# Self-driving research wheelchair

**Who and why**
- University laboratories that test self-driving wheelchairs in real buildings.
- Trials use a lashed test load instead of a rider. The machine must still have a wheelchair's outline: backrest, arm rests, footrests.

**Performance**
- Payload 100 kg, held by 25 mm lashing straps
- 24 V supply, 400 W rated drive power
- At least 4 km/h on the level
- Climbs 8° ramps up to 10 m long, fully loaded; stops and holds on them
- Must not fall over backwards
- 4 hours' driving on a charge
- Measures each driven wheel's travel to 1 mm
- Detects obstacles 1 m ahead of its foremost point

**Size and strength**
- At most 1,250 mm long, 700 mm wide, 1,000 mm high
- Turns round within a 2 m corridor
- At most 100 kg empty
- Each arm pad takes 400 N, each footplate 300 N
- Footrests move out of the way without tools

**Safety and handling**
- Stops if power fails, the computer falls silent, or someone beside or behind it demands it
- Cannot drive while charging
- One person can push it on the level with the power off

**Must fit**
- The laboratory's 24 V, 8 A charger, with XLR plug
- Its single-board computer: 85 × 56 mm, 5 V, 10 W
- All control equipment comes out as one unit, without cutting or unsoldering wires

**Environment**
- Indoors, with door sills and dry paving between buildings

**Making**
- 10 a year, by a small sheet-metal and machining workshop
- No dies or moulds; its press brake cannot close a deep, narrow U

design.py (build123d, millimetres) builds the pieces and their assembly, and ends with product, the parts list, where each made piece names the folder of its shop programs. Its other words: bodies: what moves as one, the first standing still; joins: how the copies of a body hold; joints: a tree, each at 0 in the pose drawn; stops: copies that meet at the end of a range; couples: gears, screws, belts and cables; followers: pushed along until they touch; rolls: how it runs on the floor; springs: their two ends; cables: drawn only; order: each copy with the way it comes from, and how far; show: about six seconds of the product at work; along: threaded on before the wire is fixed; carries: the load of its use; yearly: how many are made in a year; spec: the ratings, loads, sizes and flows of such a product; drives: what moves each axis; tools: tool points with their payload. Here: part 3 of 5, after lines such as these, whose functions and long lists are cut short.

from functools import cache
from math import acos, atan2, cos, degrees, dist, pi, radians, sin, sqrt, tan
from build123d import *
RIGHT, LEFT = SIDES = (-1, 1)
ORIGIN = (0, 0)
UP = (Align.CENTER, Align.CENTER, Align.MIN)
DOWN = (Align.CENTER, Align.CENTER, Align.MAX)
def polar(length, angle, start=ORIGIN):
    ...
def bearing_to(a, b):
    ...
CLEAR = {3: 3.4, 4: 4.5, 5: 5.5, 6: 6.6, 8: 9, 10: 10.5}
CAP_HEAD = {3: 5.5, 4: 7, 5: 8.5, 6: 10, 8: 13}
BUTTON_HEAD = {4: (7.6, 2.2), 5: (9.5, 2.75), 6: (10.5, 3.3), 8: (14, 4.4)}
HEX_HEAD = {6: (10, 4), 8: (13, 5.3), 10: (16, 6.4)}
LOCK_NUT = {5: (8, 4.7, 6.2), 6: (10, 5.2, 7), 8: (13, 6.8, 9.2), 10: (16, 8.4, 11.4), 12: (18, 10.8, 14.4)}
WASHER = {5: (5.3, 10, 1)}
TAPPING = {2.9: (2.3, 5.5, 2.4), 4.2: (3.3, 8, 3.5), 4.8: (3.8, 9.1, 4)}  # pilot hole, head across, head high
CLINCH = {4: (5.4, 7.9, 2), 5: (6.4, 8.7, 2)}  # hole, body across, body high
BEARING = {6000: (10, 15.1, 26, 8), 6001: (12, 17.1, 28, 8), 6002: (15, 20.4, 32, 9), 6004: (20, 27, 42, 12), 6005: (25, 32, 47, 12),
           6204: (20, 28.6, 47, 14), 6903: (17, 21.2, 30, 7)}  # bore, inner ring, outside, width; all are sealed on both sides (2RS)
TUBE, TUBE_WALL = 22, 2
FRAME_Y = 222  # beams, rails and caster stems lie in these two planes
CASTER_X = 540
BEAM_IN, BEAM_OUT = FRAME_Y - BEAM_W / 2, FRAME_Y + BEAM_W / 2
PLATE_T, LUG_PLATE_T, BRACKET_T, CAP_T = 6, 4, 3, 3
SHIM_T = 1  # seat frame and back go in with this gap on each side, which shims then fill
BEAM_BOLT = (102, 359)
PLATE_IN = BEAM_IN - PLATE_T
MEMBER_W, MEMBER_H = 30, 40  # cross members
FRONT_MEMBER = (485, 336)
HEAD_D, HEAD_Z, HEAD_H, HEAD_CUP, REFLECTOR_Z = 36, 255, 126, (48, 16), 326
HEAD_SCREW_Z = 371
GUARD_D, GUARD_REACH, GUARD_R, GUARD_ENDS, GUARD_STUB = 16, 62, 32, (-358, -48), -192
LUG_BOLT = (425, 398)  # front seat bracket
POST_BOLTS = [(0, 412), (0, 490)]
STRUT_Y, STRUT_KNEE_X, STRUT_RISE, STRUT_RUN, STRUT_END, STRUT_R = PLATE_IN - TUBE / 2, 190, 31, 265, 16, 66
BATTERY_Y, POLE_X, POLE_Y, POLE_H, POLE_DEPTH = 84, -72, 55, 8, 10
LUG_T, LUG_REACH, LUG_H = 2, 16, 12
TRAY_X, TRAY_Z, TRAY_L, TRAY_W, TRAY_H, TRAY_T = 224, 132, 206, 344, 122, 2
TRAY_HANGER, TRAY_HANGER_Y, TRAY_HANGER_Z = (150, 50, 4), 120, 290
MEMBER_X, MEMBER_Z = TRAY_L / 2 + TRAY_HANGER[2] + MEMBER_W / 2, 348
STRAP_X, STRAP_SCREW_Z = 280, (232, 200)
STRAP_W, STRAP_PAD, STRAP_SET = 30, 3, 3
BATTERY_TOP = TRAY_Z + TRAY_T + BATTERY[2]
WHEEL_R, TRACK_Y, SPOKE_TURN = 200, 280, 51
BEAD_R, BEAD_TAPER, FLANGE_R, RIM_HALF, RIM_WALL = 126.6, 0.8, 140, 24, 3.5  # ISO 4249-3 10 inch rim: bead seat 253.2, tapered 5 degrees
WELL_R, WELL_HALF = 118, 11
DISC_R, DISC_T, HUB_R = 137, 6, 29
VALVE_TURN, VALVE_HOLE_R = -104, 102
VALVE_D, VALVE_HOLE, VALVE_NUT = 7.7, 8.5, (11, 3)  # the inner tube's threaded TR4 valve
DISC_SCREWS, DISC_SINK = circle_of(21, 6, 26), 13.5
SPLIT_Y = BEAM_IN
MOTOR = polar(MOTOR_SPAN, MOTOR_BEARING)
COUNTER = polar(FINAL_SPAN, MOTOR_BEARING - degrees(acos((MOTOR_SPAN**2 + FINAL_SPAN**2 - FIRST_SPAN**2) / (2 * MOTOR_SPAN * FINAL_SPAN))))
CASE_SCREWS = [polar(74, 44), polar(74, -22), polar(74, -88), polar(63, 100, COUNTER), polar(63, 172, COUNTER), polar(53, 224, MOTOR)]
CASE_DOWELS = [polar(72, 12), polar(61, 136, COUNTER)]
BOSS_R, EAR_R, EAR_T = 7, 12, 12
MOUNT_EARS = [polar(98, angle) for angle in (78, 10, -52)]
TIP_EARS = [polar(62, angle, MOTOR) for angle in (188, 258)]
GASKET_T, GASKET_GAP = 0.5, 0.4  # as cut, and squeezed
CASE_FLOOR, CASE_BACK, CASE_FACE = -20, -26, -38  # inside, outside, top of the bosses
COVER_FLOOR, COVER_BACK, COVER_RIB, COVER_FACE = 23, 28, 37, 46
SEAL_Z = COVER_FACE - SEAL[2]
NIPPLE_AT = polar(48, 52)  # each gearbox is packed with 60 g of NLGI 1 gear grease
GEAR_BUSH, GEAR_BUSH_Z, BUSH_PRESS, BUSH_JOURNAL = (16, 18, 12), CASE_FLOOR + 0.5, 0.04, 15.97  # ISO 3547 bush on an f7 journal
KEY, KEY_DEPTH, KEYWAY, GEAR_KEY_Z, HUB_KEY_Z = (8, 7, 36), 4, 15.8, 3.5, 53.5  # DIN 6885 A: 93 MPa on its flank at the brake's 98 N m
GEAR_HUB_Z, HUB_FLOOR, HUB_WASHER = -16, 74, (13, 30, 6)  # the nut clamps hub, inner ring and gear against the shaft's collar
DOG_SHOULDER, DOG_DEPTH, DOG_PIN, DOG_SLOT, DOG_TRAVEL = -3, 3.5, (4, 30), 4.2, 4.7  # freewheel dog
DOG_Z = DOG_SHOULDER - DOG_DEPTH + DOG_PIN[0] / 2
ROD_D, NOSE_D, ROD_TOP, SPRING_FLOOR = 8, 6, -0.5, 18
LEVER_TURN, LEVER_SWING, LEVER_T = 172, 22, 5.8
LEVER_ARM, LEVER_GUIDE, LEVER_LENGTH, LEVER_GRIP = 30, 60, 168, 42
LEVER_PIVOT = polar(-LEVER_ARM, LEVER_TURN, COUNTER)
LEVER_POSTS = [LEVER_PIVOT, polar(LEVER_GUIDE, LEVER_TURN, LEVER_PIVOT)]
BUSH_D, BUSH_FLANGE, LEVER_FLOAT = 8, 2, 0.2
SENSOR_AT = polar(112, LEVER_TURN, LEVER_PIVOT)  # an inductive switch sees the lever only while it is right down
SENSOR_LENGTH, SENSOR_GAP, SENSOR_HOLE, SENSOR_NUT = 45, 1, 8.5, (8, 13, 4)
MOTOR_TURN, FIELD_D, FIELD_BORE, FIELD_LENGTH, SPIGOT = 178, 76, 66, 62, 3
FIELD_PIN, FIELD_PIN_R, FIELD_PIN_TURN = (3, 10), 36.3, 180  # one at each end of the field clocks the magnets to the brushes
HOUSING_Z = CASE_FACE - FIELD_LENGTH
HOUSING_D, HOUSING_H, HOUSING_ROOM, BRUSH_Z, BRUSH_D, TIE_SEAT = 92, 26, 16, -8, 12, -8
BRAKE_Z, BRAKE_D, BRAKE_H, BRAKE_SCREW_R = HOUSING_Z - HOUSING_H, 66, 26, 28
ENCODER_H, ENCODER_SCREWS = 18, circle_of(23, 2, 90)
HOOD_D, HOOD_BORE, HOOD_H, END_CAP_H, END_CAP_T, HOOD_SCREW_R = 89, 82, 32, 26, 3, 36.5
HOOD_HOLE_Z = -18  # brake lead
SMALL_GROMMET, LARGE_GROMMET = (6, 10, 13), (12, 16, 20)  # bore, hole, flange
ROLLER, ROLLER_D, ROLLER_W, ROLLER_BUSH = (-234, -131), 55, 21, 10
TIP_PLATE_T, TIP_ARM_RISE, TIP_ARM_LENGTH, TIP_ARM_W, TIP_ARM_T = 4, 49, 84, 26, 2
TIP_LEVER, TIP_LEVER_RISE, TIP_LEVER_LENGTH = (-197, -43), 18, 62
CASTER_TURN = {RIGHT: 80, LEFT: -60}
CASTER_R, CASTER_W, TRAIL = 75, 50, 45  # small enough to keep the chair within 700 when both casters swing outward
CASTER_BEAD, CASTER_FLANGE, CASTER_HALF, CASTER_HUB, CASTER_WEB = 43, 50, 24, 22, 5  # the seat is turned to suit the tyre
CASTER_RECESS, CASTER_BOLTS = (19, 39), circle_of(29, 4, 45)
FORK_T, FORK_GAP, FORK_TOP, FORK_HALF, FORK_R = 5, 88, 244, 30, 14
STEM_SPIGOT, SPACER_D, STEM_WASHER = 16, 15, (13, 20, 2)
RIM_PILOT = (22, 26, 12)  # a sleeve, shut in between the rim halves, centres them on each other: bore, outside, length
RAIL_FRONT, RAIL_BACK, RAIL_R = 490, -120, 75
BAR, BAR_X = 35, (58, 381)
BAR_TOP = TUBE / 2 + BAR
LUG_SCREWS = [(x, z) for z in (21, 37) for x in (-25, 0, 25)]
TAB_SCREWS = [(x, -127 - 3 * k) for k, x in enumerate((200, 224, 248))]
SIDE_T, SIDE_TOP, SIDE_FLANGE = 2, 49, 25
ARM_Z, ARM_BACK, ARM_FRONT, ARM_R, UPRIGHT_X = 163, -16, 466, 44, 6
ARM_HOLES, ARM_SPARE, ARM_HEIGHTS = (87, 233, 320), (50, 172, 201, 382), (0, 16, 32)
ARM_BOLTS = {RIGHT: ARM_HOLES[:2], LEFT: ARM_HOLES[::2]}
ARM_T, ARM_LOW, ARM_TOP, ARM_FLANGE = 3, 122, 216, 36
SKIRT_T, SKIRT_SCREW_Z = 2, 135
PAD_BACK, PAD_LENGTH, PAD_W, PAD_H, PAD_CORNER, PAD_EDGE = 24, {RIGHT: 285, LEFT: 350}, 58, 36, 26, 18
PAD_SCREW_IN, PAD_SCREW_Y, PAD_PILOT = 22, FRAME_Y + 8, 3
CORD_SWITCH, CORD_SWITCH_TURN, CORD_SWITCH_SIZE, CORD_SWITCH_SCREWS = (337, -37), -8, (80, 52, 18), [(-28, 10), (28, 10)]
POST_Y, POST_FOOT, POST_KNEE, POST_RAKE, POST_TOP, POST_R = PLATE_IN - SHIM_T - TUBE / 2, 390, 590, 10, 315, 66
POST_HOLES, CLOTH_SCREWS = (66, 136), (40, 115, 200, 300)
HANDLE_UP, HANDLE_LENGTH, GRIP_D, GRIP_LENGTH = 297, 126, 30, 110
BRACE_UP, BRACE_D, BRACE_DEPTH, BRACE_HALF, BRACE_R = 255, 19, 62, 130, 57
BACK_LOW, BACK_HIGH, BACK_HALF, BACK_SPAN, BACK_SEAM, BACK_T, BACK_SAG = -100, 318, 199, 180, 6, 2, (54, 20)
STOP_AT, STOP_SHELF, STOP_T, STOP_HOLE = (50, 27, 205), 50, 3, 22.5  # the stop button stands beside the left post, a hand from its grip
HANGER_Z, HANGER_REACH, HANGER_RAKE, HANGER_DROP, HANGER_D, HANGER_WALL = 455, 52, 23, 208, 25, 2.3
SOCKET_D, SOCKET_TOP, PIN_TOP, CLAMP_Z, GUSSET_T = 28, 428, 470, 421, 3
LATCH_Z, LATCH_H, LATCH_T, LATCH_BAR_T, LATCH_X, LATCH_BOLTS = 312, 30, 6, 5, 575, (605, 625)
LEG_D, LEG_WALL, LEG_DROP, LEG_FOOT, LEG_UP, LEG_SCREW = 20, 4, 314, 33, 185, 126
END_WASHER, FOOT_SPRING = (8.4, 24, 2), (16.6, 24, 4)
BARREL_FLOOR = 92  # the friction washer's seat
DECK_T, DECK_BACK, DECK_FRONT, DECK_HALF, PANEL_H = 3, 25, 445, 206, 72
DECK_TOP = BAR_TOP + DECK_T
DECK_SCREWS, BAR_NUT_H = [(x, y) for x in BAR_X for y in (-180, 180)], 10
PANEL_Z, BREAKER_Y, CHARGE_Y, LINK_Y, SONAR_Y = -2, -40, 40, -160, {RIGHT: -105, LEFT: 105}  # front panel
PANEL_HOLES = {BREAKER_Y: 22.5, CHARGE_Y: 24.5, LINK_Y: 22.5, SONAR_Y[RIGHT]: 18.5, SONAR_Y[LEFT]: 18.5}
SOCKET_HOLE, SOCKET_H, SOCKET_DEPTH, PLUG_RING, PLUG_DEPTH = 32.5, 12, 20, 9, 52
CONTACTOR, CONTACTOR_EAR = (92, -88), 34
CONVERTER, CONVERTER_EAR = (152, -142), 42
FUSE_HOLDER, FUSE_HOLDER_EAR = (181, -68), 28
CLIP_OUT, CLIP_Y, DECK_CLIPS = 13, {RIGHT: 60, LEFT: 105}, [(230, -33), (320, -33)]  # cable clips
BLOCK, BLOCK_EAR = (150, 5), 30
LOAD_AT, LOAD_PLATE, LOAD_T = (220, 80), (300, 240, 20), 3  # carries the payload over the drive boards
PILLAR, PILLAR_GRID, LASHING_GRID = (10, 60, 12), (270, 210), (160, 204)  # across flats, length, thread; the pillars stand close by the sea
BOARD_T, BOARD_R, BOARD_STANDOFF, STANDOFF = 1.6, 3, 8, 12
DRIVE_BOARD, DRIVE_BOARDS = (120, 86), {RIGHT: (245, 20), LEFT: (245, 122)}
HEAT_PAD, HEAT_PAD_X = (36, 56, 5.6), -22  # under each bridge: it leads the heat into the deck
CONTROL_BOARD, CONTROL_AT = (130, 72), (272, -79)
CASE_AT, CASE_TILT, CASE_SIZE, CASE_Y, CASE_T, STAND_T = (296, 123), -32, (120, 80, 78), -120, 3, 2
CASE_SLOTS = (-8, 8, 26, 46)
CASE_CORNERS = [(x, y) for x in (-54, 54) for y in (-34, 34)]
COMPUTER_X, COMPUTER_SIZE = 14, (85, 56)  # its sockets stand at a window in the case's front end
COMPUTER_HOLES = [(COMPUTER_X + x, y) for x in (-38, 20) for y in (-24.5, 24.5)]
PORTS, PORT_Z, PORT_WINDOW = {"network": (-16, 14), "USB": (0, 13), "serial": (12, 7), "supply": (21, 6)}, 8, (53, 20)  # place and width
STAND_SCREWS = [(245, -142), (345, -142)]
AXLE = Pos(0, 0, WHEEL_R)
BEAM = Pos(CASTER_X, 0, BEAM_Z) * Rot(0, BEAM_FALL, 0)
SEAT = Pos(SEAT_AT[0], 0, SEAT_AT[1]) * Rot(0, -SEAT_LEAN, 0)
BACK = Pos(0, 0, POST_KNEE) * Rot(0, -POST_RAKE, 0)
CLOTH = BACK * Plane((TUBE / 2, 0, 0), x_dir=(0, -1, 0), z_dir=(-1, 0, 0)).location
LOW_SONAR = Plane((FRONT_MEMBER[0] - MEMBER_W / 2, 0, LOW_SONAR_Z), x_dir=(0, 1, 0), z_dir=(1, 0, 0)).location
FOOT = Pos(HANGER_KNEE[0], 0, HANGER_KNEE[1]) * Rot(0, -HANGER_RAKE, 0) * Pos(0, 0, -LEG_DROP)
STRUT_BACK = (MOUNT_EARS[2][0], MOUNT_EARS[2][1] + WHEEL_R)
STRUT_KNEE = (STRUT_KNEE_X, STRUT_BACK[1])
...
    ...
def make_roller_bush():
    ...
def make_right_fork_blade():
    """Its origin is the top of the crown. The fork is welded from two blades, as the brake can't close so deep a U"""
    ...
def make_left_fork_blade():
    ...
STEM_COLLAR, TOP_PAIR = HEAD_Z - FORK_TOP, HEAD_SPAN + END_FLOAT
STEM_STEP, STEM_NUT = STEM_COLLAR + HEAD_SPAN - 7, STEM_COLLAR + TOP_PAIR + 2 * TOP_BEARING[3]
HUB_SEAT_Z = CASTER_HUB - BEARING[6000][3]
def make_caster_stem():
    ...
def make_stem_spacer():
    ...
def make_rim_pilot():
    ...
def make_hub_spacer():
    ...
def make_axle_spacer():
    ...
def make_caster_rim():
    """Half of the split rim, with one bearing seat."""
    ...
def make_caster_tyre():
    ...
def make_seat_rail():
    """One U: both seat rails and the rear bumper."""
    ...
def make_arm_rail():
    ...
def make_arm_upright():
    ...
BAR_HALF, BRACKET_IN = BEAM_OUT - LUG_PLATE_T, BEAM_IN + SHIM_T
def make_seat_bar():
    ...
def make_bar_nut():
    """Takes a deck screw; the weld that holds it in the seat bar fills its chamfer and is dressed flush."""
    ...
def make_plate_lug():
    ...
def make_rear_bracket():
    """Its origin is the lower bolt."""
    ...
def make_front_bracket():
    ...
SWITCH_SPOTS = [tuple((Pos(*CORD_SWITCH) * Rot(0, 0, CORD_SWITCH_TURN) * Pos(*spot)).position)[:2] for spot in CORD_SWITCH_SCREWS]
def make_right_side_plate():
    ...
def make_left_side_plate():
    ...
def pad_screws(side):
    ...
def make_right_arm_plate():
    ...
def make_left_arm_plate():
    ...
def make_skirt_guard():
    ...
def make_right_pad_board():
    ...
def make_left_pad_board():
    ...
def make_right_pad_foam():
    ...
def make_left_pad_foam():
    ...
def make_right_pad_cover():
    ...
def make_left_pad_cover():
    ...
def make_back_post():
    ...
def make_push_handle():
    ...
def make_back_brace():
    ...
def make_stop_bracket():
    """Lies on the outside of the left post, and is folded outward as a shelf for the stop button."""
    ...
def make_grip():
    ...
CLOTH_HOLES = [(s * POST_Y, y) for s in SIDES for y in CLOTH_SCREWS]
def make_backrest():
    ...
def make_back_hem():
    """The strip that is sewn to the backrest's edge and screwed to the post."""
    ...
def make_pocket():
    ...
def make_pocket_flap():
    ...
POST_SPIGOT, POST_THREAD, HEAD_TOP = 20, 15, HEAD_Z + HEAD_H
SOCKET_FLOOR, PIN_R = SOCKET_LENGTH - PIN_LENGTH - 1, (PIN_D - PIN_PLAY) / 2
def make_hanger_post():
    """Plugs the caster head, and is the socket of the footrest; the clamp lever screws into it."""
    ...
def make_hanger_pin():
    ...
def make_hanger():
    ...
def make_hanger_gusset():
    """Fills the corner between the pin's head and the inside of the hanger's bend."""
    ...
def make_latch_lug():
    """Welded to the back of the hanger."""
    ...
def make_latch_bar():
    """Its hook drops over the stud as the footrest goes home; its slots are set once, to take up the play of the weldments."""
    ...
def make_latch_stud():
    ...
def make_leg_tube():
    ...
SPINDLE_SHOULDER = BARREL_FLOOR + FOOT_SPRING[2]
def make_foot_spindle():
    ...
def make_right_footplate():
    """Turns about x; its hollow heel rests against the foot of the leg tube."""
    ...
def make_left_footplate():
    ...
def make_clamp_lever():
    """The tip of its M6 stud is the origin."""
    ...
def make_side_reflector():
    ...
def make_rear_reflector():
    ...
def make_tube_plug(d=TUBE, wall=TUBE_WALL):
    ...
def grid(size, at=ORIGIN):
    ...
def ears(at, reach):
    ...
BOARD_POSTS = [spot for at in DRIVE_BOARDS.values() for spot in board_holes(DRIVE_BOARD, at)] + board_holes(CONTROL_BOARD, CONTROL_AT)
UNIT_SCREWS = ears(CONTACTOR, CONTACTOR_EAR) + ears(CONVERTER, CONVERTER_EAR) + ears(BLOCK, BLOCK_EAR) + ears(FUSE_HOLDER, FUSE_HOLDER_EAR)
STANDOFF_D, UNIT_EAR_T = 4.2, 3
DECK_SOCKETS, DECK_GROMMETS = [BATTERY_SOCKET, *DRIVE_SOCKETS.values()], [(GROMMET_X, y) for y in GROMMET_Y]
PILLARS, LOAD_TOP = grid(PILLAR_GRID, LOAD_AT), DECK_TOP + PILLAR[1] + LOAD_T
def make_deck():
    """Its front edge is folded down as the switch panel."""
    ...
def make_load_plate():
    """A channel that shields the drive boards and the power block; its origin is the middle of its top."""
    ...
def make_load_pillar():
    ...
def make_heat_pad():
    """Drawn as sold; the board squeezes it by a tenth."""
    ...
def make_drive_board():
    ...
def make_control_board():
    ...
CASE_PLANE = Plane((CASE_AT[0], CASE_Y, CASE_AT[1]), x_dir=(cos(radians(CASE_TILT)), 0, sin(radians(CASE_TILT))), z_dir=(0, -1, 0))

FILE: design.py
def make_computer_stand():
    """Stands on the deck, carries the computer and closes the back of its case."""
    a, b = CASE_SIZE[0] / 2, CASE_SIZE[1] / 2
    left, top, right = [CASE_PLANE.from_local_coords(spot) for spot in ((-a, -b), (-a, b), (a, b))]
    with BuildPart() as piece:
        extrude(angle_section(200, 36, STAND_T, STAND_T, Plane((left.X - 10, CASE_Y + STAND_T, DECK_TOP), x_dir=(0, 1, 0), z_dir=(-1, 0, 0))), 200,
                dir=(1, 0, 0))
        extrude(outline([(left.X, DECK_TOP), (right.X, DECK_TOP), (right.X, right.Z, 3), (top.X, top.Z, 3), (left.X, left.Z, 3)], Plane.XZ), 300,
                both=True, mode=Mode.INTERSECT)
        pierce(STAND_SCREWS, CLEAR[4])
        pierce(CASE_CORNERS, CLEAR[3], CASE_PLANE)
        pierce(COMPUTER_HOLES, STANDOFF_D, CASE_PLANE)
    return piece.part


def make_computer_case():
    length, width, depth = CASE_SIZE
    with BuildPart() as piece:
        with BuildSketch():
            RectangleRounded(length, width, 7)
        extrude(amount=depth)
        fillet(piece.faces().sort_by(Axis.Z)[-1].edges(), 3)
        with BuildSketch():
            RectangleRounded(length - 2 * CASE_T, width - 2 * CASE_T, 4)
            with Locations(*CASE_CORNERS):
                Circle(4.5, mode=Mode.SUBTRACT)
        extrude(amount=depth - CASE_T, mode=Mode.SUBTRACT)
        with BuildSketch(Plane.XY.offset(depth)):
            with Locations(*[(x, 0) for x in CASE_SLOTS]):
                SlotOverall(width - 22, 6, rotation=90)
        extrude(amount=-CASE_T, mode=Mode.SUBTRACT)
        with BuildSketch(Plane.YZ.offset(length / 2)):
            with Locations((0, STANDOFF - STAND_T + BOARD_T + PORT_Z)):
                RectangleRounded(*PORT_WINDOW, 2)
        extrude(amount=-CASE_T, mode=Mode.SUBTRACT)
        with Locations(*[facing((*spot, 0), (0, 0, -1)) for spot in CASE_CORNERS]):
            bore(TAPPING[2.9][0], 12)
    return piece.part


PORT_X, PORT_DEPTH = COMPUTER_X + COMPUTER_SIZE[0] / 2, 8


def make_computer():
    """Single-board computer with its sockets, under a finned heat sink."""
    with BuildPart() as piece:
        with BuildSketch():
            with Locations((COMPUTER_X, 0)):
                RectangleRounded(*COMPUTER_SIZE, 3)
        extrude(amount=BOARD_T)
        with Locations((PORT_X, 0, BOARD_T)):
            Box(17, 50, 2 * PORT_Z, align=(Align.MAX, Align.CENTER, Align.MIN))
        for y, width in PORTS.values():
            with Locations((PORT_X, y, BOARD_T + PORT_Z)):
                Box(2 * PORT_DEPTH, width, min(width, 12), mode=Mode.SUBTRACT)
        with Locations((COMPUTER_X - 8, 0, BOARD_T)):
            Box(56, 38, 8, align=UP)
            with GridLocations(7.5, 1, 8, 1):
                Box(2, 38, 40, align=UP)
        pierce(COMPUTER_HOLES, 3.2)
    return piece.part


def eared_base(reach):
    with BuildSketch() as sketch:
        slot(*ears(ORIGIN, reach), 14)
        with Locations(*ears(ORIGIN, reach)):
            Circle(CLEAR[4] / 2, mode=Mode.SUBTRACT)
    return sketch.sketch


CONTACTOR_H, CONVERTER_H, BLOCK_H, FUSE_HOLDER_H, STUD_H, STUD_SPAN = 46, 24, 14, 20, 12, 12


def make_stud_boot():
    """A stud with its lug, under an insulating boot."""
    return turned([(0, 0), (9, 0), (8, STUD_H, 4), (0, STUD_H)])


def make_contactor():
    boot = make_stud_boot()
    with BuildPart() as piece:
        revolve(section([(0, 0), (27, 0), (27, CONTACTOR_H, 6), (0, CONTACTOR_H)]), Axis.Z)
        extrude(eared_base(CONTACTOR_EAR), UNIT_EAR_T)
        with Locations(*[(*spot, CONTACTOR_H) for spot in ears(ORIGIN, STUD_SPAN)]):
            add(boot)
    return piece.part


def make_converter():
    with BuildPart() as piece:
        with BuildSketch():
            RectangleRounded(62, 70, 4)
        extrude(amount=CONVERTER_H)
        chamfer(piece.faces().sort_by(Axis.Z)[-1].edges(), 1.5)
        extrude(eared_base(CONVERTER_EAR), UNIT_EAR_T)
    return piece.part


def make_power_block():
    boot = make_stud_boot()
    with BuildPart() as piece:
        Box(26, 46, BLOCK_H, align=UP)
        Box(26, 2, BLOCK_H + STUD_H + 2, align=UP)
        extrude(eared_base(BLOCK_EAR), UNIT_EAR_T)
        with Locations(*[(*spot, BLOCK_H) for spot in ears(ORIGIN, STUD_SPAN)]):
            add(boot)
    return piece.part


def make_fuse_holder():
    with BuildPart() as piece:
        Box(16, 40, FUSE_HOLDER_H, align=UP)
        chamfer(piece.faces().sort_by(Axis.Z)[-1].edges(), 1.5)
        extrude(eared_base(FUSE_HOLDER_EAR), UNIT_EAR_T)
    return piece.part


def make_cable_clip():
    """Its foot lies on z = 0; the cables run along x."""
    with BuildPart() as piece:
        Box(14, 20, 2, align=UP)
        Box(10, 6, CLIP_OUT, align=UP)
        with Locations(Pos(0, 0, CLIP_OUT) * Rot(0, 90, 0)):
            Cylinder(8.5, 10)
            Cylinder(7, 10, mode=Mode.SUBTRACT)
        with Locations((0, 0, CLIP_OUT)):
            Box(10, 2, 10, align=UP, mode=Mode.SUBTRACT)
    return piece.part


PANEL_DEPTH = 38  # how far the panel's units reach back


def panel_unit(hole, front):
    """A unit with a collar in front of the panel and a threaded barrel through it."""
    r = hole / 2 - 0.25
    return turned([(0, -PANEL_DEPTH), (r - 1, -PANEL_DEPTH), (r - 1, -12), (r, -12), (r, 0), (r + 4, 0), *front])


def make_breaker():
    return panel_unit(PANEL_HOLES[BREAKER_Y], [(15, 4, 1), (6, 4), (6, 16, 1.5), (0, 16)])


def make_stop_button():
    return panel_unit(STOP_HOLE, [(15, 8), (9, 8), (9, 14), (20, 14), (20, 26, 7), (0, 26)])


def make_charge_socket():
    return panel_unit(PANEL_HOLES[CHARGE_Y], [(16, 3), (9.7, 3), (9.7, -10), (0, -10)])


def make_network_socket():
    return panel_unit(PANEL_HOLES[LINK_Y], [(15, 10, 2), (0, 10)])


def make_sonar():
    return panel_unit(PANEL_HOLES[SONAR_Y[LEFT]], [(13, 8, 1), (8, 8), (8, 6), (0, 6)])


def make_deck_socket():
    """Its collar lies on the deck, and its threaded barrel points down."""
    r = SOCKET_HOLE / 2 - 0.25
    return turned([(0, -SOCKET_DEPTH), (r, -SOCKET_DEPTH, -0.5), (r, 0), (r + 4, 0), (r + 4, 4, 1), (13, 4), (13, SOCKET_H, 1), (0, SOCKET_H)])


def make_deck_plug():
    """Its coupling ring screws on to the socket, whose origin it shares."""
    r = SOCKET_HOLE / 2 - 0.25
    return turned([(0, -PLUG_DEPTH), (12, -PLUG_DEPTH), (15, 8 - PLUG_DEPTH), (15, -26), (r + 3.5, -26, -1), (r + 3.5, -PLUG_RING, -1), (r, -PLUG_RING),
                   (r, -SOCKET_DEPTH), (0, -SOCKET_DEPTH)])


def make_panel_nut(hole):
    return make_thin_nut(hole - 0.5, hole + 6, 4)


def make_cord_switch():
    a, b = CORD_SWITCH_SIZE[0] / 2, CORD_SWITCH_SIZE[1] / 2
    with BuildPart() as piece:
        extrude(outline([(-a, -b, 3), (a - 14, -b, 3), (a - 14, -4, 3), (a, 2, 3), (a, b, 3), (-a, b, 3)]), CORD_SWITCH_SIZE[2], dir=(0, 0, 1))
        chamfer(piece.faces().sort_by(Axis.Z)[-1].edges(), 1.5)
        Cylinder(4.75, 10, align=DOWN)  # cable gland
        with Locations(*[facing((*spot, 0), (0, 0, -1)) for spot in CORD_SWITCH_SCREWS]):
            bore(4, 9)
    return piece.part


def make_grommet(bore_d, hole, flange, wall):
    """Its flange lies on z = 0; its barb snaps in behind the wall."""
    return turned([(bore_d / 2, 1.5), (flange / 2, 1.5, 0.7), (flange / 2, 0), (hole / 2, 0), (hole / 2, -wall), (hole / 2 + 0.6, -wall),
                   (hole / 2 - 0.6, -wall - 3), (bore_d / 2, -wall - 3)])


# ---------------------------------------------------------------- standard parts

def screw(head, d, length, key=0, top=0):
    """A head's profile on a shank that points to -z, with a hexagon socket of that key."""
    with BuildPart() as piece:
        revolve(section([(0, -length), (d / 2, -length, -min(0.12 * d, 0.6)), *head]), Axis.Z)
        if key:
            with BuildSketch(Plane.XY.offset(top)):
                RegularPolygon(key / 2, 6, major_radius=False)
            extrude(amount=-0.35 * d, mode=Mode.SUBTRACT)
    return piece.part


@cache
def make_cap_screw(d, length):
    return screw([(d / 2, 0), (CAP_HEAD[d] / 2, 0), (CAP_HEAD[d] / 2, d, -0.08 * d), (0, d)], d, length, 0.8 * d, d)


@cache
def make_button_screw(d, length):
    across, high = BUTTON_HEAD[d]
    return screw([(d / 2, 0), (across / 2, 0), (across / 2, 0.15 * high), (0.34 * across, high, 0.5 * d), (0, high)], d, length, 0.6 * d, high)


def make_countersunk_screw(d, length):
    return screw([(d / 2, -0.62 * d), (1.12 * d, 0), (0, 0)], d, length, 4)


def make_pan_screw(d, length, across, high):
    return screw([(d / 2, 0), (across / 2, 0), (across / 2, high, 0.6 * high), (0, high)], d, length, 0.5 * d, high)


@cache
def make_tapping_screw(d, length):
    _, across, high = TAPPING[d]
    with BuildPart() as piece:
        revolve(section([(0, -length), (0.1 * d, -length), (d / 2, 0.8 * d - length), (d / 2, 0), (across / 2, 0), (across / 2, high, 0.4 * high),
                         (0, high)]), Axis.Z)
        with Locations((0, 0, high)), PolarLocations(0, 2, 0, 180):
            Box(0.8 * d, 0.2 * d, 0.3 * d, align=DOWN, mode=Mode.SUBTRACT)
    return piece.part


def make_clinch_nut(d):
    hole, body, high = CLINCH[d]
    return turned([(d / 2, -0.9), (hole / 2, -0.9), (hole / 2, 0), (body / 2, 0), (body / 2, high), (d / 2, high)])


@cache
def make_hex_bolt(d, length):
    with BuildPart() as piece:
        with BuildSketch():
            RegularPolygon(HEX_HEAD[d][0] / 2, 6, major_radius=False)
        extrude(amount=HEX_HEAD[d][1])
        revolve(section([(0, -length), (d / 2, -length, -0.6), (d / 2, 0), (0, 0)]), Axis.Z)
    return piece.part


@cache
def make_lock_nut(d):
    flats, body, high = LOCK_NUT[d]
    with BuildPart() as piece:
        with BuildSketch():
            RegularPolygon(flats / 2, 6, major_radius=False)
        extrude(amount=body)
        with Locations((0, 0, body)):
            Cone(0.47 * flats, 0.4 * flats, high - body, align=UP)
        pierce([ORIGIN], d)
    return piece.part


def ring(bore_d, outside, high):
    return turned([(bore_d / 2, 0), (outside / 2, 0), (outside / 2, high), (bore_d / 2, high)])


def make_washer(d):
    return ring(*WASHER[d])


def make_thin_nut(d, flats, high):
    with BuildPart() as piece:
        with BuildSketch():
            RegularPolygon(flats / 2, 6, major_radius=False)
            Circle(d / 2, mode=Mode.SUBTRACT)
        extrude(amount=high)
    return piece.part


def make_standoff(length):
    return ring(3, STANDOFF_D, length)


def make_dowel(d, length):
    return turned([(0, 0), (d / 2, 0, -0.4), (d / 2, length, -0.4), (0, length)])


@cache
def make_inner_ring(number):
    bore_d, middle, _, width = BEARING[number]
    return turned([(bore_d / 2, 0, -0.3), (middle / 2, 0), (middle / 2, width), (bore_d / 2, width, -0.3)])


@cache
def make_outer_ring(number):
    _, middle, outside, width = BEARING[number]
    return turned([(middle / 2 + 0.1, 0), (outside / 2, 0, -0.3), (outside / 2, width, -0.3), (middle / 2 + 0.1, width)])


# ---------------------------------------------------------------- places: the right side's copies come first

def axial(side, spot, y, turn=0, inward=False):
    """At spot (x, z), y out from the middle, with the piece's z pointing outward, or inward."""
    return Plane((spot[0], side * y, spot[1]), x_dir=(cos(radians(turn)), 0, sin(radians(turn))), z_dir=(0, -side if inward else side, 0)).location


def both(spots, *ys, turn=0, inward=False, frame=Location()):
    return [frame * axial(s, spot, y, turn, inward) for s in SIDES for y in ys for spot in spots]


def in_drive(spots, *heights, turn=0, inward=False):
    return both(spots, *[SPLIT_Y + z for z in heights], turn=turn, inward=inward, frame=AXLE)


def flat(spots, y, thickness, frame=Location()):
    """A flat piece that serves both sides, its inner face at y."""
    return [frame * axial(RIGHT, spot, y if s == RIGHT else -y - thickness) for s in SIDES for spot in spots]


def abreast(x, y, z, frame=Location()):
    return [frame * Pos(x, s * y, z) for s in SIDES]


def each(frames, *places):
    return [frame * place for frame in frames for place in places]


def copies(piece, places):
    return [place * piece for place in places]


def about_motor(spots):
    return [polar(dist(ORIGIN, spot), MOTOR_TURN + bearing_to(ORIGIN, spot), MOTOR) for spot in spots]


def point(place, *at):
    return list((place * Pos(*at)).position)


def way(place, *direction):
    return list((place * Pos(*direction)).position - place.position)


FLIP, FORWARD, BACKWARD = Rot(180, 0, 0), Rot(0, 90, 0), Rot(0, -90, 0)
STEMS = [Pos(CASTER_X, s * FRAME_Y, 0) * Rot(0, 0, CASTER_TURN[s]) for s in SIDES]
CASTER_AXLES = each(STEMS, Pos(-TRAIL, 0, CASTER_R) * Rot(90, 0, 0))
WHEELS = both([ORIGIN], TRACK_Y, turn=SPOKE_TURN, frame=AXLE)
MOTORS = in_drive([MOTOR], 0, turn=MOTOR_TURN)
HOODS = in_drive([MOTOR], BRAKE_Z, turn=MOTOR_TURN - 90)
LEVERS = in_drive([LEVER_PIVOT], CASE_FACE, turn=LEVER_TURN)
TIP_Y = SPLIT_Y + CASE_BACK
TIP_ARMS = each(abreast(ROLLER[0], TIP_Y + TIP_ARM_W / 2, ROLLER[1], AXLE), Rot(0, -TIP_ARM_RISE, 0))
TIP_LEVERS = each(abreast(TIP_LEVER[0], TIP_Y + TUBE / 2, TIP_LEVER[1], AXLE), Rot(0, 90 - TIP_LEVER_RISE, 0))
ROLLER_AT = (ROLLER[0], ROLLER[1] + WHEEL_R)
STRUTS = abreast(STRUT_KNEE[0], STRUT_Y, STRUT_KNEE[1])
POSTS = abreast(0, POST_Y, 0, BACK)
HANDLES = each(POSTS, Pos(0, 0, HANDLE_UP) * BACKWARD)
FEET = abreast(0, FRAME_Y, 0, FOOT)
SPINDLES = each(FEET, FORWARD)
COMPUTER = SEAT * CASE_PLANE.location
ON_DECK = SEAT * Pos(0, 0, DECK_TOP)
BOARD_TOP = BAR_TOP + BOARD_STANDOFF + BOARD_T
BRUSHES = [motor * Pos(0, 0, HOUSING_Z + BRUSH_Z) * Rot(90 * s * k, 0, 0) for s, motor in zip(SIDES, MOTORS) for k in SIDES]
SHAFT_BEARINGS = in_drive([ORIGIN], CASE_FLOOR - BEARING[6204][3])
WHEEL_BEARINGS = in_drive([ORIGIN], COVER_FLOOR)
COUNTER_BEARINGS = in_drive([COUNTER], COUNTER_ENDS[0], COVER_FLOOR)
PINION_BEARINGS = in_drive([MOTOR], CASE_FACE)
TAIL_BEARINGS = in_drive([MOTOR], REAR_SEAT - BEARING[6000][3])
STEM_BEARINGS = each(STEMS, Pos(0, 0, HEAD_Z))
TOP_BEARINGS = each(STEM_BEARINGS, Pos(0, 0, TOP_PAIR), Pos(0, 0, TOP_PAIR + TOP_BEARING[3]))
HUB_BEARINGS = each(CASTER_AXLES, Pos(0, 0, HUB_SEAT_Z), FLIP * Pos(0, 0, HUB_SEAT_Z))

STRUT_PLUGS = [facing(STRUT_PATH[0], (-1, 0, 0)), facing(STRUT_PATH[2], STRUT_PATH[2])]
MOUNT_BOLTS = [(x, z + WHEEL_R) for x, z in MOUNT_EARS]
SIDE_SCREWS = [(bar + x, z) for bar in BAR_X for x, z in LUG_SCREWS]
END_CAP_Z = BRAKE_Z - HOOD_H
POLES = [Pos(TRAY_X + POLE_X, s * BATTERY_Y + k * POLE_Y, BATTERY_TOP + POLE_H) for s in SIDES for k in SIDES]  # plus, minus, plus, minus
MEMBER_CLIPS = [Pos(TRAY_X - MEMBER_X - MEMBER_W / 2, CLIP_Y[s], MEMBER_Z) * BACKWARD for s in SIDES]
VALVES = each(WHEELS, Rot(0, 0, VALVE_TURN) * Pos(WELL_R, 0, 0) * BACKWARD)
VALVE_SEAT = WELL_R - sqrt((WELL_R - RIM_WALL) ** 2 - (VALVE_NUT[0] / 2) ** 2)
LATCH, LUGS = [(LATCH_X, LATCH_Z)], [(x, 0) for x in BAR_X]
STRAP_SCREWS, STOP_SCREWS = [(STRAP_X, z) for z in STRAP_SCREW_Z], [(0, z) for z in POST_HOLES]
STOP_BRACKET = POSTS[1] * Pos(0, TUBE / 2, 0)
STOP_BUTTON = STOP_BRACKET * Pos(*STOP_AT)
CLAMPS = both([(CASTER_X, CLAMP_Z)], FRAME_Y + PIN_R - 0.05, turn=183)
SOCKETS = [ON_DECK * Pos(*spot) for spot in DECK_SOCKETS]
LOAD = SEAT * Pos(*LOAD_AT, LOAD_TOP)

if __name__ == "__main__":
    assembly = Compound(children=[
        *copies(make_side_beam(), abreast(0, FRAME_Y, 0, BEAM)),  # Side beam
        *copies(make_beam_sleeve(), both([BEAM_BOLT], BEAM_IN)),  # Beam sleeve
        *copies(make_hex_bolt(8, 40), both([BEAM_BOLT], BEAM_OUT)),  # Beam bolt
        *copies(make_beam_cap(), each(abreast(0, FRAME_Y, 0, BEAM), BEAM_TAIL.location)),  # Beam cap
        *copies(make_cross_member(), [Pos(TRAY_X + MEMBER_X, 0, MEMBER_Z), Pos(FRONT_MEMBER[0], 0, FRONT_MEMBER[1])]),  # Cross member
        Pos(TRAY_X - MEMBER_X, 0, MEMBER_Z) * make_rear_member(),  # Rear member-1
        LOW_SONAR * make_sonar_bracket(),  # Sonar bracket-1
        *copies(make_drive_plate(), flat([ORIGIN], PLATE_IN, PLATE_T, AXLE)),  # Drive plate
        *copies(make_front_lug(), flat([STRUT_BOLT], PLATE_IN, PLATE_T)),  # Front lug
        *copies(make_caster_head(), abreast(CASTER_X, FRAME_Y, HEAD_Z)),  # Caster head
        *copies(make_latch_ear(), flat(LATCH, FRAME_Y - LATCH_T, LATCH_T)),  # Latch ear
        *copies(make_latch_stud(), both(LATCH, FRAME_Y)),  # Latch stud
        *copies(make_guard_stub(), both([(GUARD_STUB, 0)], BEAM_OUT, frame=BEAM)),  # Guard stub
        *copies(make_guard_rail(), both([ORIGIN], BEAM_OUT, frame=BEAM)),  # Guard rail
        Pos(TRAY_X, 0, TRAY_Z) * make_battery_tray(),  # Battery tray-1
        *copies(make_tray_hanger(), [Plane((TRAY_X + k * TRAY_L / 2, s * TRAY_HANGER_Y, TRAY_HANGER_Z), x_dir=(0, 0, 1), z_dir=(k, 0, 0)).location for k in SIDES for s in SIDES]),  # Tray hanger
        *copies(make_strut(), STRUTS),  # Strut
        *copies(make_tube_plug(), each(STRUTS, *STRUT_PLUGS)),  # Strut plug
        *copies(make_bolt_sleeve(), [axial(s, spot, y - TUBE / 2) for s in SIDES for spots, y in (([STRUT_BOLT, STRUT_BACK], STRUT_Y), (POST_BOLTS, POST_Y)) for spot in spots]),  # Bolt sleeve
        *copies(make_hex_bolt(8, 40), both([STRUT_BOLT], BEAM_IN)),  # Strut bolt
        *copies(make_lock_nut(8), both([STRUT_BOLT, STRUT_BACK], PLATE_IN - TUBE, inward=True)),  # Strut nut
        *copies(make_battery(), abreast(TRAY_X, BATTERY_Y, TRAY_Z + TRAY_T)),  # Battery
        POLES[0] * make_battery_fuse(),  # Battery fuse-1
        *copies(make_pole_lug(), POLES[1:]),  # Pole lug
        *copies(make_hex_bolt(6, 10), each(POLES, Pos(0, 0, LUG_T))),  # Pole bolt
        *copies(make_cable_clip(), MEMBER_CLIPS + [ON_DECK * Pos(*spot) for spot in DECK_CLIPS]),  # Cable clip
        Pos(STRAP_X, 0, STRAP_TOP - TRAY_T - STRAP_PAD) * make_strap_pad(),  # Strap pad-1
        Pos(STRAP_X, 0, STRAP_TOP) * make_battery_strap(),  # Battery strap-1
        *copies(make_clinch_nut(5), both(STRAP_SCREWS, TRAY_W / 2 - TRAY_T, inward=True)),  # Strap nut
        *copies(make_button_screw(5, 6), both(STRAP_SCREWS, TRAY_W / 2 + TRAY_T)),  # Strap screw

        in_drive([ORIGIN], 0)[0] * make_right_gear_case(),  # Right gear case-1
        in_drive([ORIGIN], 0)[1] * make_left_gear_case(),  # Left gear case-1
        in_drive([ORIGIN], 0)[0] * make_right_gear_cover(),  # Right gear cover-1
        in_drive([ORIGIN], 0)[1] * make_left_gear_cover(),  # Left gear cover-1
        *copies(make_gasket(), flat([ORIGIN], SPLIT_Y - GASKET_T, GASKET_T, AXLE)),  # Gasket
        *copies(make_dowel(*DOWEL), in_drive(CASE_DOWELS, -GASKET_GAP - DOWEL_DEPTH + 1)),  # Case dowel
        *copies(make_cap_screw(5, 35), in_drive(CASE_SCREWS, CASE_BACK, inward=True)),  # Case screw
        *copies(make_grease_nipple(), in_drive([NIPPLE_AT], CASE_BACK, inward=True)),  # Grease nipple
        *copies(make_hex_bolt(8, 30), both(MOUNT_BOLTS[:2], SPLIT_Y + EAR_T)),  # Mount bolt
        *copies(make_hex_bolt(8, 55), both(MOUNT_BOLTS[2:], SPLIT_Y + EAR_T)),  # Long mount bolt
        *copies(make_lock_nut(8), both(MOUNT_BOLTS[:2], PLATE_IN, inward=True)),  # Mount nut
        *copies(make_wheel_shaft(), in_drive([ORIGIN], 0, turn=SPOKE_TURN)),  # Wheel shaft
        *copies(make_final_gear(), in_drive([ORIGIN], 0, turn=SPOKE_TURN)),  # Final gear
        *copies(make_key(), each(in_drive([ORIGIN], GEAR_KEY_Z, turn=SPOKE_TURN), Pos(KEY_FLOOR, 0, 0) * FORWARD)),  # Gear key
        *copies(make_key(), each(in_drive([ORIGIN], HUB_KEY_Z, turn=SPOKE_TURN), Pos(KEY_FLOOR, 0, 0) * FORWARD)),  # Hub key
        *copies(make_inner_ring(6204), SHAFT_BEARINGS),  # Shaft bearing inner
        *copies(make_outer_ring(6204), SHAFT_BEARINGS),  # Shaft bearing outer
        *copies(make_inner_ring(6005), WHEEL_BEARINGS),  # Wheel bearing inner
        *copies(make_outer_ring(6005), WHEEL_BEARINGS),  # Wheel bearing outer
        *copies(make_lip_seal(), in_drive([ORIGIN], SEAL_Z)),  # Lip seal
        *copies(make_countershaft(), in_drive([COUNTER], 0, turn=COUNTER_TURN)),  # Countershaft
        *copies(make_first_gear(), in_drive([COUNTER], 0, turn=COUNTER_TURN)),  # First gear
        *copies(ring(GEAR_BUSH[0], GEAR_BUSH[1] + BUSH_PRESS, GEAR_BUSH[2]), in_drive([COUNTER], GEAR_BUSH_Z)),  # Gear bush
        *copies(make_inner_ring(6002), COUNTER_BEARINGS),  # Counter bearing inner
        *copies(make_outer_ring(6002), COUNTER_BEARINGS),  # Counter bearing outer
        *copies(make_push_rod(), in_drive([COUNTER], 0, turn=COUNTER_TURN)),  # Push rod
        *copies(make_dowel(*DOG_PIN), each(in_drive([COUNTER], DOG_Z, turn=COUNTER_TURN), Pos(-DOG_PIN[1] / 2, 0, 0) * FORWARD)),  # Dog pin
        *copies(make_dog_spring(), in_drive([COUNTER], ROD_TOP)),  # Dog spring
        LEVERS[0] * make_right_lever(),  # Right lever-1
        LEVERS[1] * make_left_lever(),  # Left lever-1
        *copies(make_lever_grip(), each(LEVERS, Pos(LEVER_LENGTH, 0, -LEVER_T / 2))),  # Lever grip
        *copies(make_lever_bush(), in_drive(LEVER_POSTS, CASE_FACE, inward=True)),  # Lever bush
        *copies(make_button_screw(5, 16), in_drive(LEVER_POSTS, CASE_FACE - BUSH_LENGTH - BUSH_FLANGE, inward=True)),  # Lever screw
        *copies(make_lever_sensor(), in_drive([SENSOR_AT], CASE_FACE + SENSOR_GAP)),  # Lever sensor
        *copies(make_thin_nut(*SENSOR_NUT), in_drive([SENSOR_AT], CASE_BACK - SENSOR_NUT[2], -GASKET_GAP)),  # Sensor nut
        *copies(make_motor_shaft(), in_drive([MOTOR], 0, turn=ROTOR_TURN)),  # Motor shaft
        *copies(make_armature(), in_drive([MOTOR], CASE_FACE)),  # Armature
        *copies(make_dowel(*FIELD_PIN), in_drive([FIELD_PIN_AT], CASE_FACE + DOWEL_DEPTH - 1, HOUSING_Z + FIELD_PIN[1] - DOWEL_DEPTH + 1, inward=True)),  # Field pin
        *copies(make_motor_field(), each(MOTORS, Pos(0, 0, CASE_FACE))),  # Motor field
        *copies(make_inner_ring(6001), PINION_BEARINGS),  # Pinion bearing inner
        *copies(make_outer_ring(6001), PINION_BEARINGS),  # Pinion bearing outer
        *copies(make_inner_ring(6000), TAIL_BEARINGS),  # Tail bearing inner
        *copies(make_outer_ring(6000), TAIL_BEARINGS),  # Tail bearing outer
        *copies(make_brush_housing(), each(MOTORS, Pos(0, 0, HOUSING_Z))),  # Brush housing
        *copies(make_brush(), BRUSHES),  # Brush
        *copies(make_cap_screw(4, 80), in_drive(TIE_BOLTS, HOUSING_Z + TIE_SEAT, inward=True)),  # Tie bolt
        *copies(make_brake(), each(MOTORS, Pos(0, 0, BRAKE_Z))),  # Brake
        *copies(make_brake_disc(), in_drive([MOTOR], BRAKE_Z, turn=ROTOR_TURN)),  # Brake disc
        *copies(make_cap_screw(4, 35), in_drive(about_motor(BRAKE_SCREWS), BRAKE_Z - BRAKE_H, inward=True)),  # Brake screw
        *copies(make_encoder(), each(MOTORS, Pos(0, 0, BRAKE_Z - BRAKE_H))),  # Encoder
        *copies(make_encoder_disc(), in_drive([MOTOR], BRAKE_Z - BRAKE_H, turn=ROTOR_TURN)),  # Encoder disc
        *copies(make_cap_screw(3, 8), in_drive(about_motor(ENCODER_SCREWS), BRAKE_Z - BRAKE_H - 3, inward=True)),  # Encoder screw
        *copies(make_brake_cover(), HOODS),  # Brake cover
        *copies(make_end_cap(), each(MOTORS, Pos(0, 0, END_CAP_Z))),  # End cap
        *copies(make_hood_post(), each(MOTORS, *[Rot(0, 0, bearing_to(ORIGIN, spot)) * Pos(HOOD_SCREW_R, 0, BRAKE_Z) * FLIP for spot in HOOD_SCREWS])),  # Hood post
        *copies(make_cap_screw(4, 8), in_drive(about_motor(HOOD_SCREWS), END_CAP_Z - END_CAP_H, inward=True)),  # End cap screw
        *copies(make_grommet(*SMALL_GROMMET, 4), each(HOODS, Pos(HOOD_D / 2, 0, HOOD_HOLE_Z) * FORWARD)),  # Brake grommet
        *copies(make_grommet(*SMALL_GROMMET, END_CAP_T), in_drive([MOTOR], END_CAP_Z - END_CAP_H, inward=True)),  # Encoder grommet

        *copies(make_wheel_hub(), in_drive([ORIGIN], 0, turn=SPOKE_TURN)),  # Wheel hub
        *copies(ring(*HUB_WASHER), in_drive([ORIGIN], HUB_FLOOR)),  # Hub washer
        *copies(make_lock_nut(12), in_drive([ORIGIN], HUB_FLOOR + HUB_WASHER[2])),  # Hub nut
        *copies(make_rim(), WHEELS),  # Rim
        *copies(make_spoke_disc(), each(WHEELS, Pos(0, 0, RIM_HALF))),  # Spoke disc
        *copies(make_tyre(), WHEELS),  # Tyre
        *copies(make_valve(), VALVES),  # Valve
        *copies(ring(VALVE_D, *VALVE_NUT), each(VALVES, Pos(0, 0, VALVE_SEAT))),  # Valve nut
        *copies(make_countersunk_screw(6, 16), each(WHEELS, *[Pos(*spot, RIM_HALF + DISC_T) for spot in DISC_SCREWS])),  # Disc screw

        *copies(make_tip_plate(), flat([ORIGIN], TIP_Y - TIP_PLATE_T, TIP_PLATE_T, AXLE)),  # Tip plate
        *copies(make_tip_arm(), TIP_ARMS),  # Tip arm
        *copies(make_tipping_lever(), TIP_LEVERS),  # Tipping lever
        *copies(make_tube_plug(), each(TIP_LEVERS, FLIP, Pos(0, 0, TIP_LEVER_LENGTH))),  # Tipping lever plug
        *copies(make_hex_bolt(8, 20), in_drive(TIP_EARS, CASE_BACK - TIP_PLATE_T, inward=True)),  # Tip bolt
        *copies(make_roller(), both([ROLLER_AT], TIP_Y + TIP_ARM_W / 2)),  # Roller
        *copies(make_roller_bush(), both([ROLLER_AT], TIP_Y + TIP_ARM_T)),  # Roller bush
        *copies(make_button_screw(6, 35), both([ROLLER_AT], TIP_Y + TIP_ARM_W)),  # Roller screw
        *copies(make_lock_nut(6), both([ROLLER_AT], TIP_Y, inward=True)),  # Roller nut

        *copies(make_right_fork_blade(), each(STEMS, Pos(0, 0, FORK_TOP))),  # Right fork blade
        *copies(make_left_fork_blade(), each(STEMS, Pos(0, 0, FORK_TOP))),  # Left fork blade
        *copies(make_caster_stem(), each(STEMS, Pos(0, 0, FORK_TOP))),  # Caster stem
        *copies(make_inner_ring(6004), STEM_BEARINGS),  # Stem bearing inner
        *copies(make_outer_ring(6004), STEM_BEARINGS),  # Stem bearing outer
        *copies(make_inner_ring(6903), TOP_BEARINGS),  # Top bearing inner
        *copies(make_outer_ring(6903), TOP_BEARINGS),  # Top bearing outer
        *copies(make_stem_spacer(), each(STEMS, Pos(0, 0, HEAD_Z + LOW_BEARING[3]))),  # Stem spacer
        *copies(ring(*STEM_WASHER), each(STEMS, Pos(0, 0, FORK_TOP + STEM_NUT))),  # Stem washer
        *copies(make_lock_nut(12), each(STEMS, Pos(0, 0, FORK_TOP + STEM_NUT + STEM_WASHER[2]))),  # Stem nut
        *copies(make_caster_rim(), each(CASTER_AXLES, Location(), FLIP)),  # Caster rim
        *copies(make_rim_pilot(), each(CASTER_AXLES, Pos(0, 0, -RIM_PILOT[2] / 2))),  # Rim pilot
        *copies(make_caster_tyre(), CASTER_AXLES),  # Caster tyre
        *copies(make_cap_screw(6, 20), each(CASTER_AXLES, *[FLIP * Pos(*spot, CASTER_WEB) for spot in CASTER_BOLTS])),  # Rim screw
        *copies(make_lock_nut(6), each(CASTER_AXLES, *[Pos(*spot, CASTER_WEB) for spot in CASTER_BOLTS])),  # Rim nut
        *copies(make_inner_ring(6000), HUB_BEARINGS),  # Hub bearing inner
        *copies(make_outer_ring(6000), HUB_BEARINGS),  # Hub bearing outer
        *copies(make_hub_spacer(), each(CASTER_AXLES, Pos(0, 0, -HUB_SEAT_Z))),  # Hub spacer
        *copies(make_axle_spacer(), each(CASTER_AXLES, Pos(0, 0, CASTER_HUB), FLIP * Pos(0, 0, CASTER_HUB))),  # Axle spacer
        *copies(make_hex_bolt(10, 110), each(CASTER_AXLES, FLIP * Pos(0, 0, FORK_GAP / 2 + FORK_T))),  # Axle bolt
        *copies(make_lock_nut(10), each(CASTER_AXLES, Pos(0, 0, FORK_GAP / 2 + FORK_T))),  # Axle nut

        SEAT * make_seat_rail(),  # Seat rail-1
        *copies(make_seat_bar(), [SEAT * Pos(x, 0, BAR_TOP - BAR / 2) for x in BAR_X]),  # Seat bar
        *copies(make_bar_nut(), [SEAT * Pos(*spot, BAR_TOP) for spot in DECK_SCREWS]),  # Bar nut
        *copies(make_plate_lug(), flat(LUGS, BAR_HALF, LUG_PLATE_T, SEAT)),  # Plate lug
        *copies(make_rear_bracket(), flat(POST_BOLTS[:1], BRACKET_IN, BRACKET_T)),  # Rear bracket
        *copies(make_front_bracket(), flat([LUG_BOLT], BRACKET_IN, BRACKET_T)),  # Front bracket
        *copies(make_frame_shim(), flat([LUG_BOLT, *POST_BOLTS], BEAM_IN, SHIM_T) + flat(POST_BOLTS, PLATE_IN - SHIM_T, SHIM_T)),  # Frame shim
        *copies(make_arm_upright(), abreast(UPRIGHT_X, FRAME_Y, 0, SEAT)),  # Arm upright
        *copies(make_arm_rail(), abreast(0, FRAME_Y, 0, SEAT)),  # Arm rail
        *copies(make_arm_sleeve(), both([(x, ARM_Z) for x in ARM_HOLES], FRAME_Y - TUBE / 2, frame=SEAT)),  # Arm sleeve
        *copies(make_tube_plug(), each(abreast(0, FRAME_Y, 0, SEAT), Pos(RAIL_FRONT, 0, 0) * FORWARD, Pos(ARM_BACK, 0, ARM_Z) * BACKWARD)),  # Rail plug
        *copies(make_button_screw(8, 20), both([LUG_BOLT], BRACKET_IN + BRACKET_T)),  # Seat screw
        *copies(make_lock_nut(8), both([LUG_BOLT], PLATE_IN, inward=True)),  # Seat nut
        SEAT * Pos(RAIL_BACK, 0, 0) * Rot(90, 0, 0) * Rot(0, 0, 160) * make_rear_reflector(),  # Rear reflector-1
        *copies(make_side_reflector(), [Pos(CASTER_X, s * FRAME_Y, REFLECTOR_Z) * Rot(0, 0, 90 * s) for s in SIDES]),  # Side reflector
        SEAT * axial(RIGHT, ORIGIN, BEAM_OUT) * make_right_side_plate(),  # Right side plate-1
        SEAT * axial(LEFT, ORIGIN, BEAM_OUT) * make_left_side_plate(),  # Left side plate-1
        *copies(make_button_screw(4, 8), both(SIDE_SCREWS, BEAM_OUT + SIDE_T, frame=SEAT)),  # Side screw
        *copies(make_tapping_screw(4.2, 9.5), both(TAB_SCREWS, BEAM_OUT + SIDE_T, frame=SEAT)),  # Tab screw
        SEAT * axial(RIGHT, CORD_SWITCH, BEAM_OUT + SIDE_T, CORD_SWITCH_TURN) * make_cord_switch(),  # Cord switch-1
        *copies(make_button_screw(4, 8), [SEAT * axial(RIGHT, spot, BEAM_OUT, inward=True) for spot in SWITCH_SPOTS]),  # Switch screw

        *copies(make_back_post(), POSTS),  # Back post
        *copies(make_push_handle(), HANDLES),  # Push handle
        BACK * Pos(0, 0, BRACE_UP) * make_back_brace(),  # Back brace-1
        *copies(make_grip(), each(HANDLES, Pos(0, 0, HANDLE_LENGTH))),  # Grip
        *copies(make_tube_plug(), each(POSTS, Pos(0, 0, POST_TOP))),  # Post plug
        *copies(make_button_screw(8, 45), both(POST_BOLTS, BRACKET_IN + BRACKET_T)),  # Post screw
        *copies(make_lock_nut(8), both(POST_BOLTS, POST_Y - TUBE / 2, inward=True)),  # Post nut
        STOP_BRACKET * make_stop_bracket(),  # Stop bracket-1
        *copies(make_button_screw(5, 35), [STOP_BRACKET * axial(LEFT, spot, STOP_T) for spot in STOP_SCREWS]),  # Bracket screw
        *copies(make_lock_nut(5), [STOP_BRACKET * axial(LEFT, spot, -TUBE, inward=True) for spot in STOP_SCREWS]),  # Bracket nut
        STOP_BUTTON * make_stop_button(),  # Stop button-1
        CLOTH * make_backrest(),  # Backrest-1
        *copies(make_back_hem(), [CLOTH * Pos(0, 0, -BACK_T), CLOTH * Rot(0, 180, 0)]),  # Back hem
        CLOTH * make_pocket(),  # Pocket-1
        CLOTH * make_pocket_flap(),  # Pocket flap-1
        *copies(make_washer(5), [CLOTH * Pos(*spot, -BACK_T) * FLIP for spot in CLOTH_HOLES]),  # Cloth washer
        *copies(make_tapping_screw(4.8, 13), [CLOTH * Pos(*spot, -BACK_T - WASHER[5][2]) * FLIP for spot in CLOTH_HOLES]),  # Cloth screw

        SEAT * Pos(0, TUBE / 2 - FRAME_Y, 0) * make_right_arm_plate(),  # Right arm plate-1
        SEAT * Pos(0, FRAME_Y - TUBE / 2, 0) * make_left_arm_plate(),  # Left arm plate-1
        *copies(make_hex_bolt(6, 35), [SEAT * axial(s, (x, ARM_Z), FRAME_Y + TUBE / 2) for s in SIDES for x in ARM_BOLTS[s]]),  # Arm bolt
        *copies(make_lock_nut(6), [SEAT * axial(s, (x, ARM_Z), FRAME_Y - TUBE / 2 - ARM_T, inward=True) for s in SIDES for x in ARM_BOLTS[s]]),  # Arm nut
        flat([ORIGIN], FRAME_Y - TUBE / 2, SKIRT_T, SEAT)[1] * make_skirt_guard(),  # Skirt guard-1
        *copies(make_clinch_nut(5), [SEAT * axial(LEFT, (x, SKIRT_SCREW_Z), FRAME_Y - TUBE / 2 - ARM_T, inward=True) for x in ARM_BOLTS[LEFT]]),  # Skirt nut
        *copies(make_button_screw(5, 8), [SEAT * axial(LEFT, (x, SKIRT_SCREW_Z), FRAME_Y - TUBE / 2 + SKIRT_T) for x in ARM_BOLTS[LEFT]]),  # Skirt screw
        SEAT * Pos(PAD_BACK, -FRAME_Y, ARM_TOP) * make_right_pad_board(),  # Right pad board-1
        SEAT * Pos(PAD_BACK, -FRAME_Y, ARM_TOP) * make_right_pad_foam(),  # Right pad foam-1
        SEAT * Pos(PAD_BACK, -FRAME_Y, ARM_TOP) * make_right_pad_cover(),  # Right pad cover-1
        SEAT * Pos(PAD_BACK, FRAME_Y, ARM_TOP) * make_left_pad_board(),  # Left pad board-1
        SEAT * Pos(PAD_BACK, FRAME_Y, ARM_TOP) * make_left_pad_foam(),  # Left pad foam-1
        SEAT * Pos(PAD_BACK, FRAME_Y, ARM_TOP) * make_left_pad_cover(),  # Left pad cover-1
        *copies(make_tapping_screw(4.2, 13), [SEAT * Pos(x, s * PAD_SCREW_Y, ARM_TOP - ARM_T) * FLIP for s in SIDES for x in pad_screws(s)]),  # Pad screw

        *copies(make_hanger_post(), abreast(CASTER_X, FRAME_Y, HEAD_TOP)),  # Hanger post
        *copies(make_button_screw(6, 16), each(abreast(CASTER_X + HEAD_D / 2, FRAME_Y, HEAD_SCREW_Z), FORWARD)),  # Head screw
        *copies(make_clamp_lever(), CLAMPS),  # Clamp lever
        *copies(make_hanger_pin(), abreast(CASTER_X, FRAME_Y, SOCKET_TOP)),  # Hanger pin
        *copies(make_hanger(), abreast(CASTER_X, FRAME_Y, HANGER_Z)),  # Hanger
        *copies(make_hanger_gusset(), flat([(CASTER_X, HANGER_Z)], FRAME_Y - GUSSET_T / 2, GUSSET_T)),  # Hanger gusset
        *copies(make_latch_lug(), flat(LATCH, FRAME_Y - LATCH_T, LATCH_T)),  # Latch lug
        *copies(make_latch_bar(), flat(LATCH, FRAME_Y, LATCH_BAR_T)),  # Latch bar
        *copies(make_button_screw(6, 12), both([(x, LATCH_Z) for x in LATCH_BOLTS], FRAME_Y + LATCH_BAR_T)),  # Latch screw
        *copies(make_leg_tube(), FEET),  # Leg tube
        *copies(make_tube_plug(LEG_D, LEG_WALL), each(FEET, Pos(0, 0, -LEG_FOOT) * FLIP)),  # Leg plug
        *copies(make_button_screw(6, 35), both([(0, LEG_SCREW)], FRAME_Y - HANGER_D / 2, inward=True, frame=FOOT)),  # Leg screw
        *copies(make_lock_nut(6), both([(0, LEG_SCREW)], FRAME_Y + HANGER_D / 2, frame=FOOT)),  # Leg nut
        *copies(make_foot_spindle(), SPINDLES),  # Foot spindle
        FEET[0] * make_right_footplate(),  # Right footplate-1
        FEET[1] * make_left_footplate(),  # Left footplate-1
        *copies(ring(*FOOT_SPRING), each(SPINDLES, Pos(0, 0, BARREL_FLOOR))),  # Foot wave washer

        *copies(ring(*END_WASHER), each(SPINDLES, Pos(0, 0, SPINDLE_SHOULDER))),  # Foot washer
        *copies(make_lock_nut(8), each(SPINDLES, Pos(0, 0, SPINDLE_SHOULDER + END_WASHER[2]))),  # Foot nut

        SEAT * make_deck(),  # Deck-1
        *copies(make_button_screw(6, 12), [ON_DECK * Pos(*spot) for spot in DECK_SCREWS]),  # Deck screw
        *copies(make_grommet(*LARGE_GROMMET, DECK_T), [ON_DECK * Pos(*spot) for spot in DECK_GROMMETS]),  # Deck grommet
        SOCKETS[0] * make_deck_socket(),  # Battery socket-1
        SOCKETS[0] * make_deck_plug(),  # Battery plug-1
        *copies(make_deck_socket(), SOCKETS[1:]),  # Drive socket
        *copies(make_deck_plug(), SOCKETS[1:]),  # Drive plug
        *copies(make_panel_nut(SOCKET_HOLE), each(SOCKETS, Pos(0, 0, -DECK_T) * FLIP)),  # Connector nut
        *copies(make_load_pillar(), [ON_DECK * Pos(*spot) for spot in PILLARS]),  # Load pillar
        *copies(make_lock_nut(6), [SEAT * Pos(*spot, BAR_TOP) * FLIP for spot in PILLARS]),  # Pillar nut
        LOAD * make_load_plate(),  # Load plate-1
        *copies(make_button_screw(6, 12), [LOAD * Pos(*spot) for spot in grid(PILLAR_GRID)]),  # Load screw
        *copies(make_standoff(BOARD_STANDOFF), [SEAT * Pos(*spot, BAR_TOP) for spot in BOARD_POSTS]),  # Board standoff
        *copies(make_heat_pad(), [ON_DECK * Pos(*DRIVE_BOARDS[s]) * Pos(HEAT_PAD_X, 0) for s in SIDES]),  # Heat pad
        *copies(make_drive_board(), [SEAT * Pos(*DRIVE_BOARDS[s], BAR_TOP + BOARD_STANDOFF) for s in SIDES]),  # Drive board
        SEAT * Pos(*CONTROL_AT, BAR_TOP + BOARD_STANDOFF) * make_control_board(),  # Control board-1
        *copies(make_pan_screw(3, 6, 5.6, 2.4), [SEAT * Pos(*spot, BOARD_TOP) for spot in BOARD_POSTS]),  # Board screw
        ON_DECK * Pos(*CONTACTOR) * make_contactor(),  # Contactor-1
        ON_DECK * Pos(*CONVERTER) * make_converter(),  # Converter-1
        ON_DECK * Pos(*BLOCK) * make_power_block(),  # Power block-1
        ON_DECK * Pos(*FUSE_HOLDER) * make_fuse_holder(),  # Fuse holder-1
        *copies(make_clinch_nut(4), [SEAT * Pos(*spot, BAR_TOP) * FLIP for spot in UNIT_SCREWS + STAND_SCREWS]),  # Deck nut
        *copies(make_cap_screw(4, 8), [ON_DECK * Pos(*spot, UNIT_EAR_T) for spot in UNIT_SCREWS]),  # Unit screw
        SEAT * make_computer_stand(),  # Computer stand-1
        *copies(make_button_screw(4, 8), [ON_DECK * Pos(*spot, STAND_T) for spot in STAND_SCREWS]),  # Stand screw
        *copies(make_standoff(STANDOFF), [COMPUTER * Pos(*spot, -STAND_T) for spot in COMPUTER_HOLES]),  # Computer standoff
        COMPUTER * Pos(0, 0, STANDOFF - STAND_T) * make_computer(),  # Computer-1
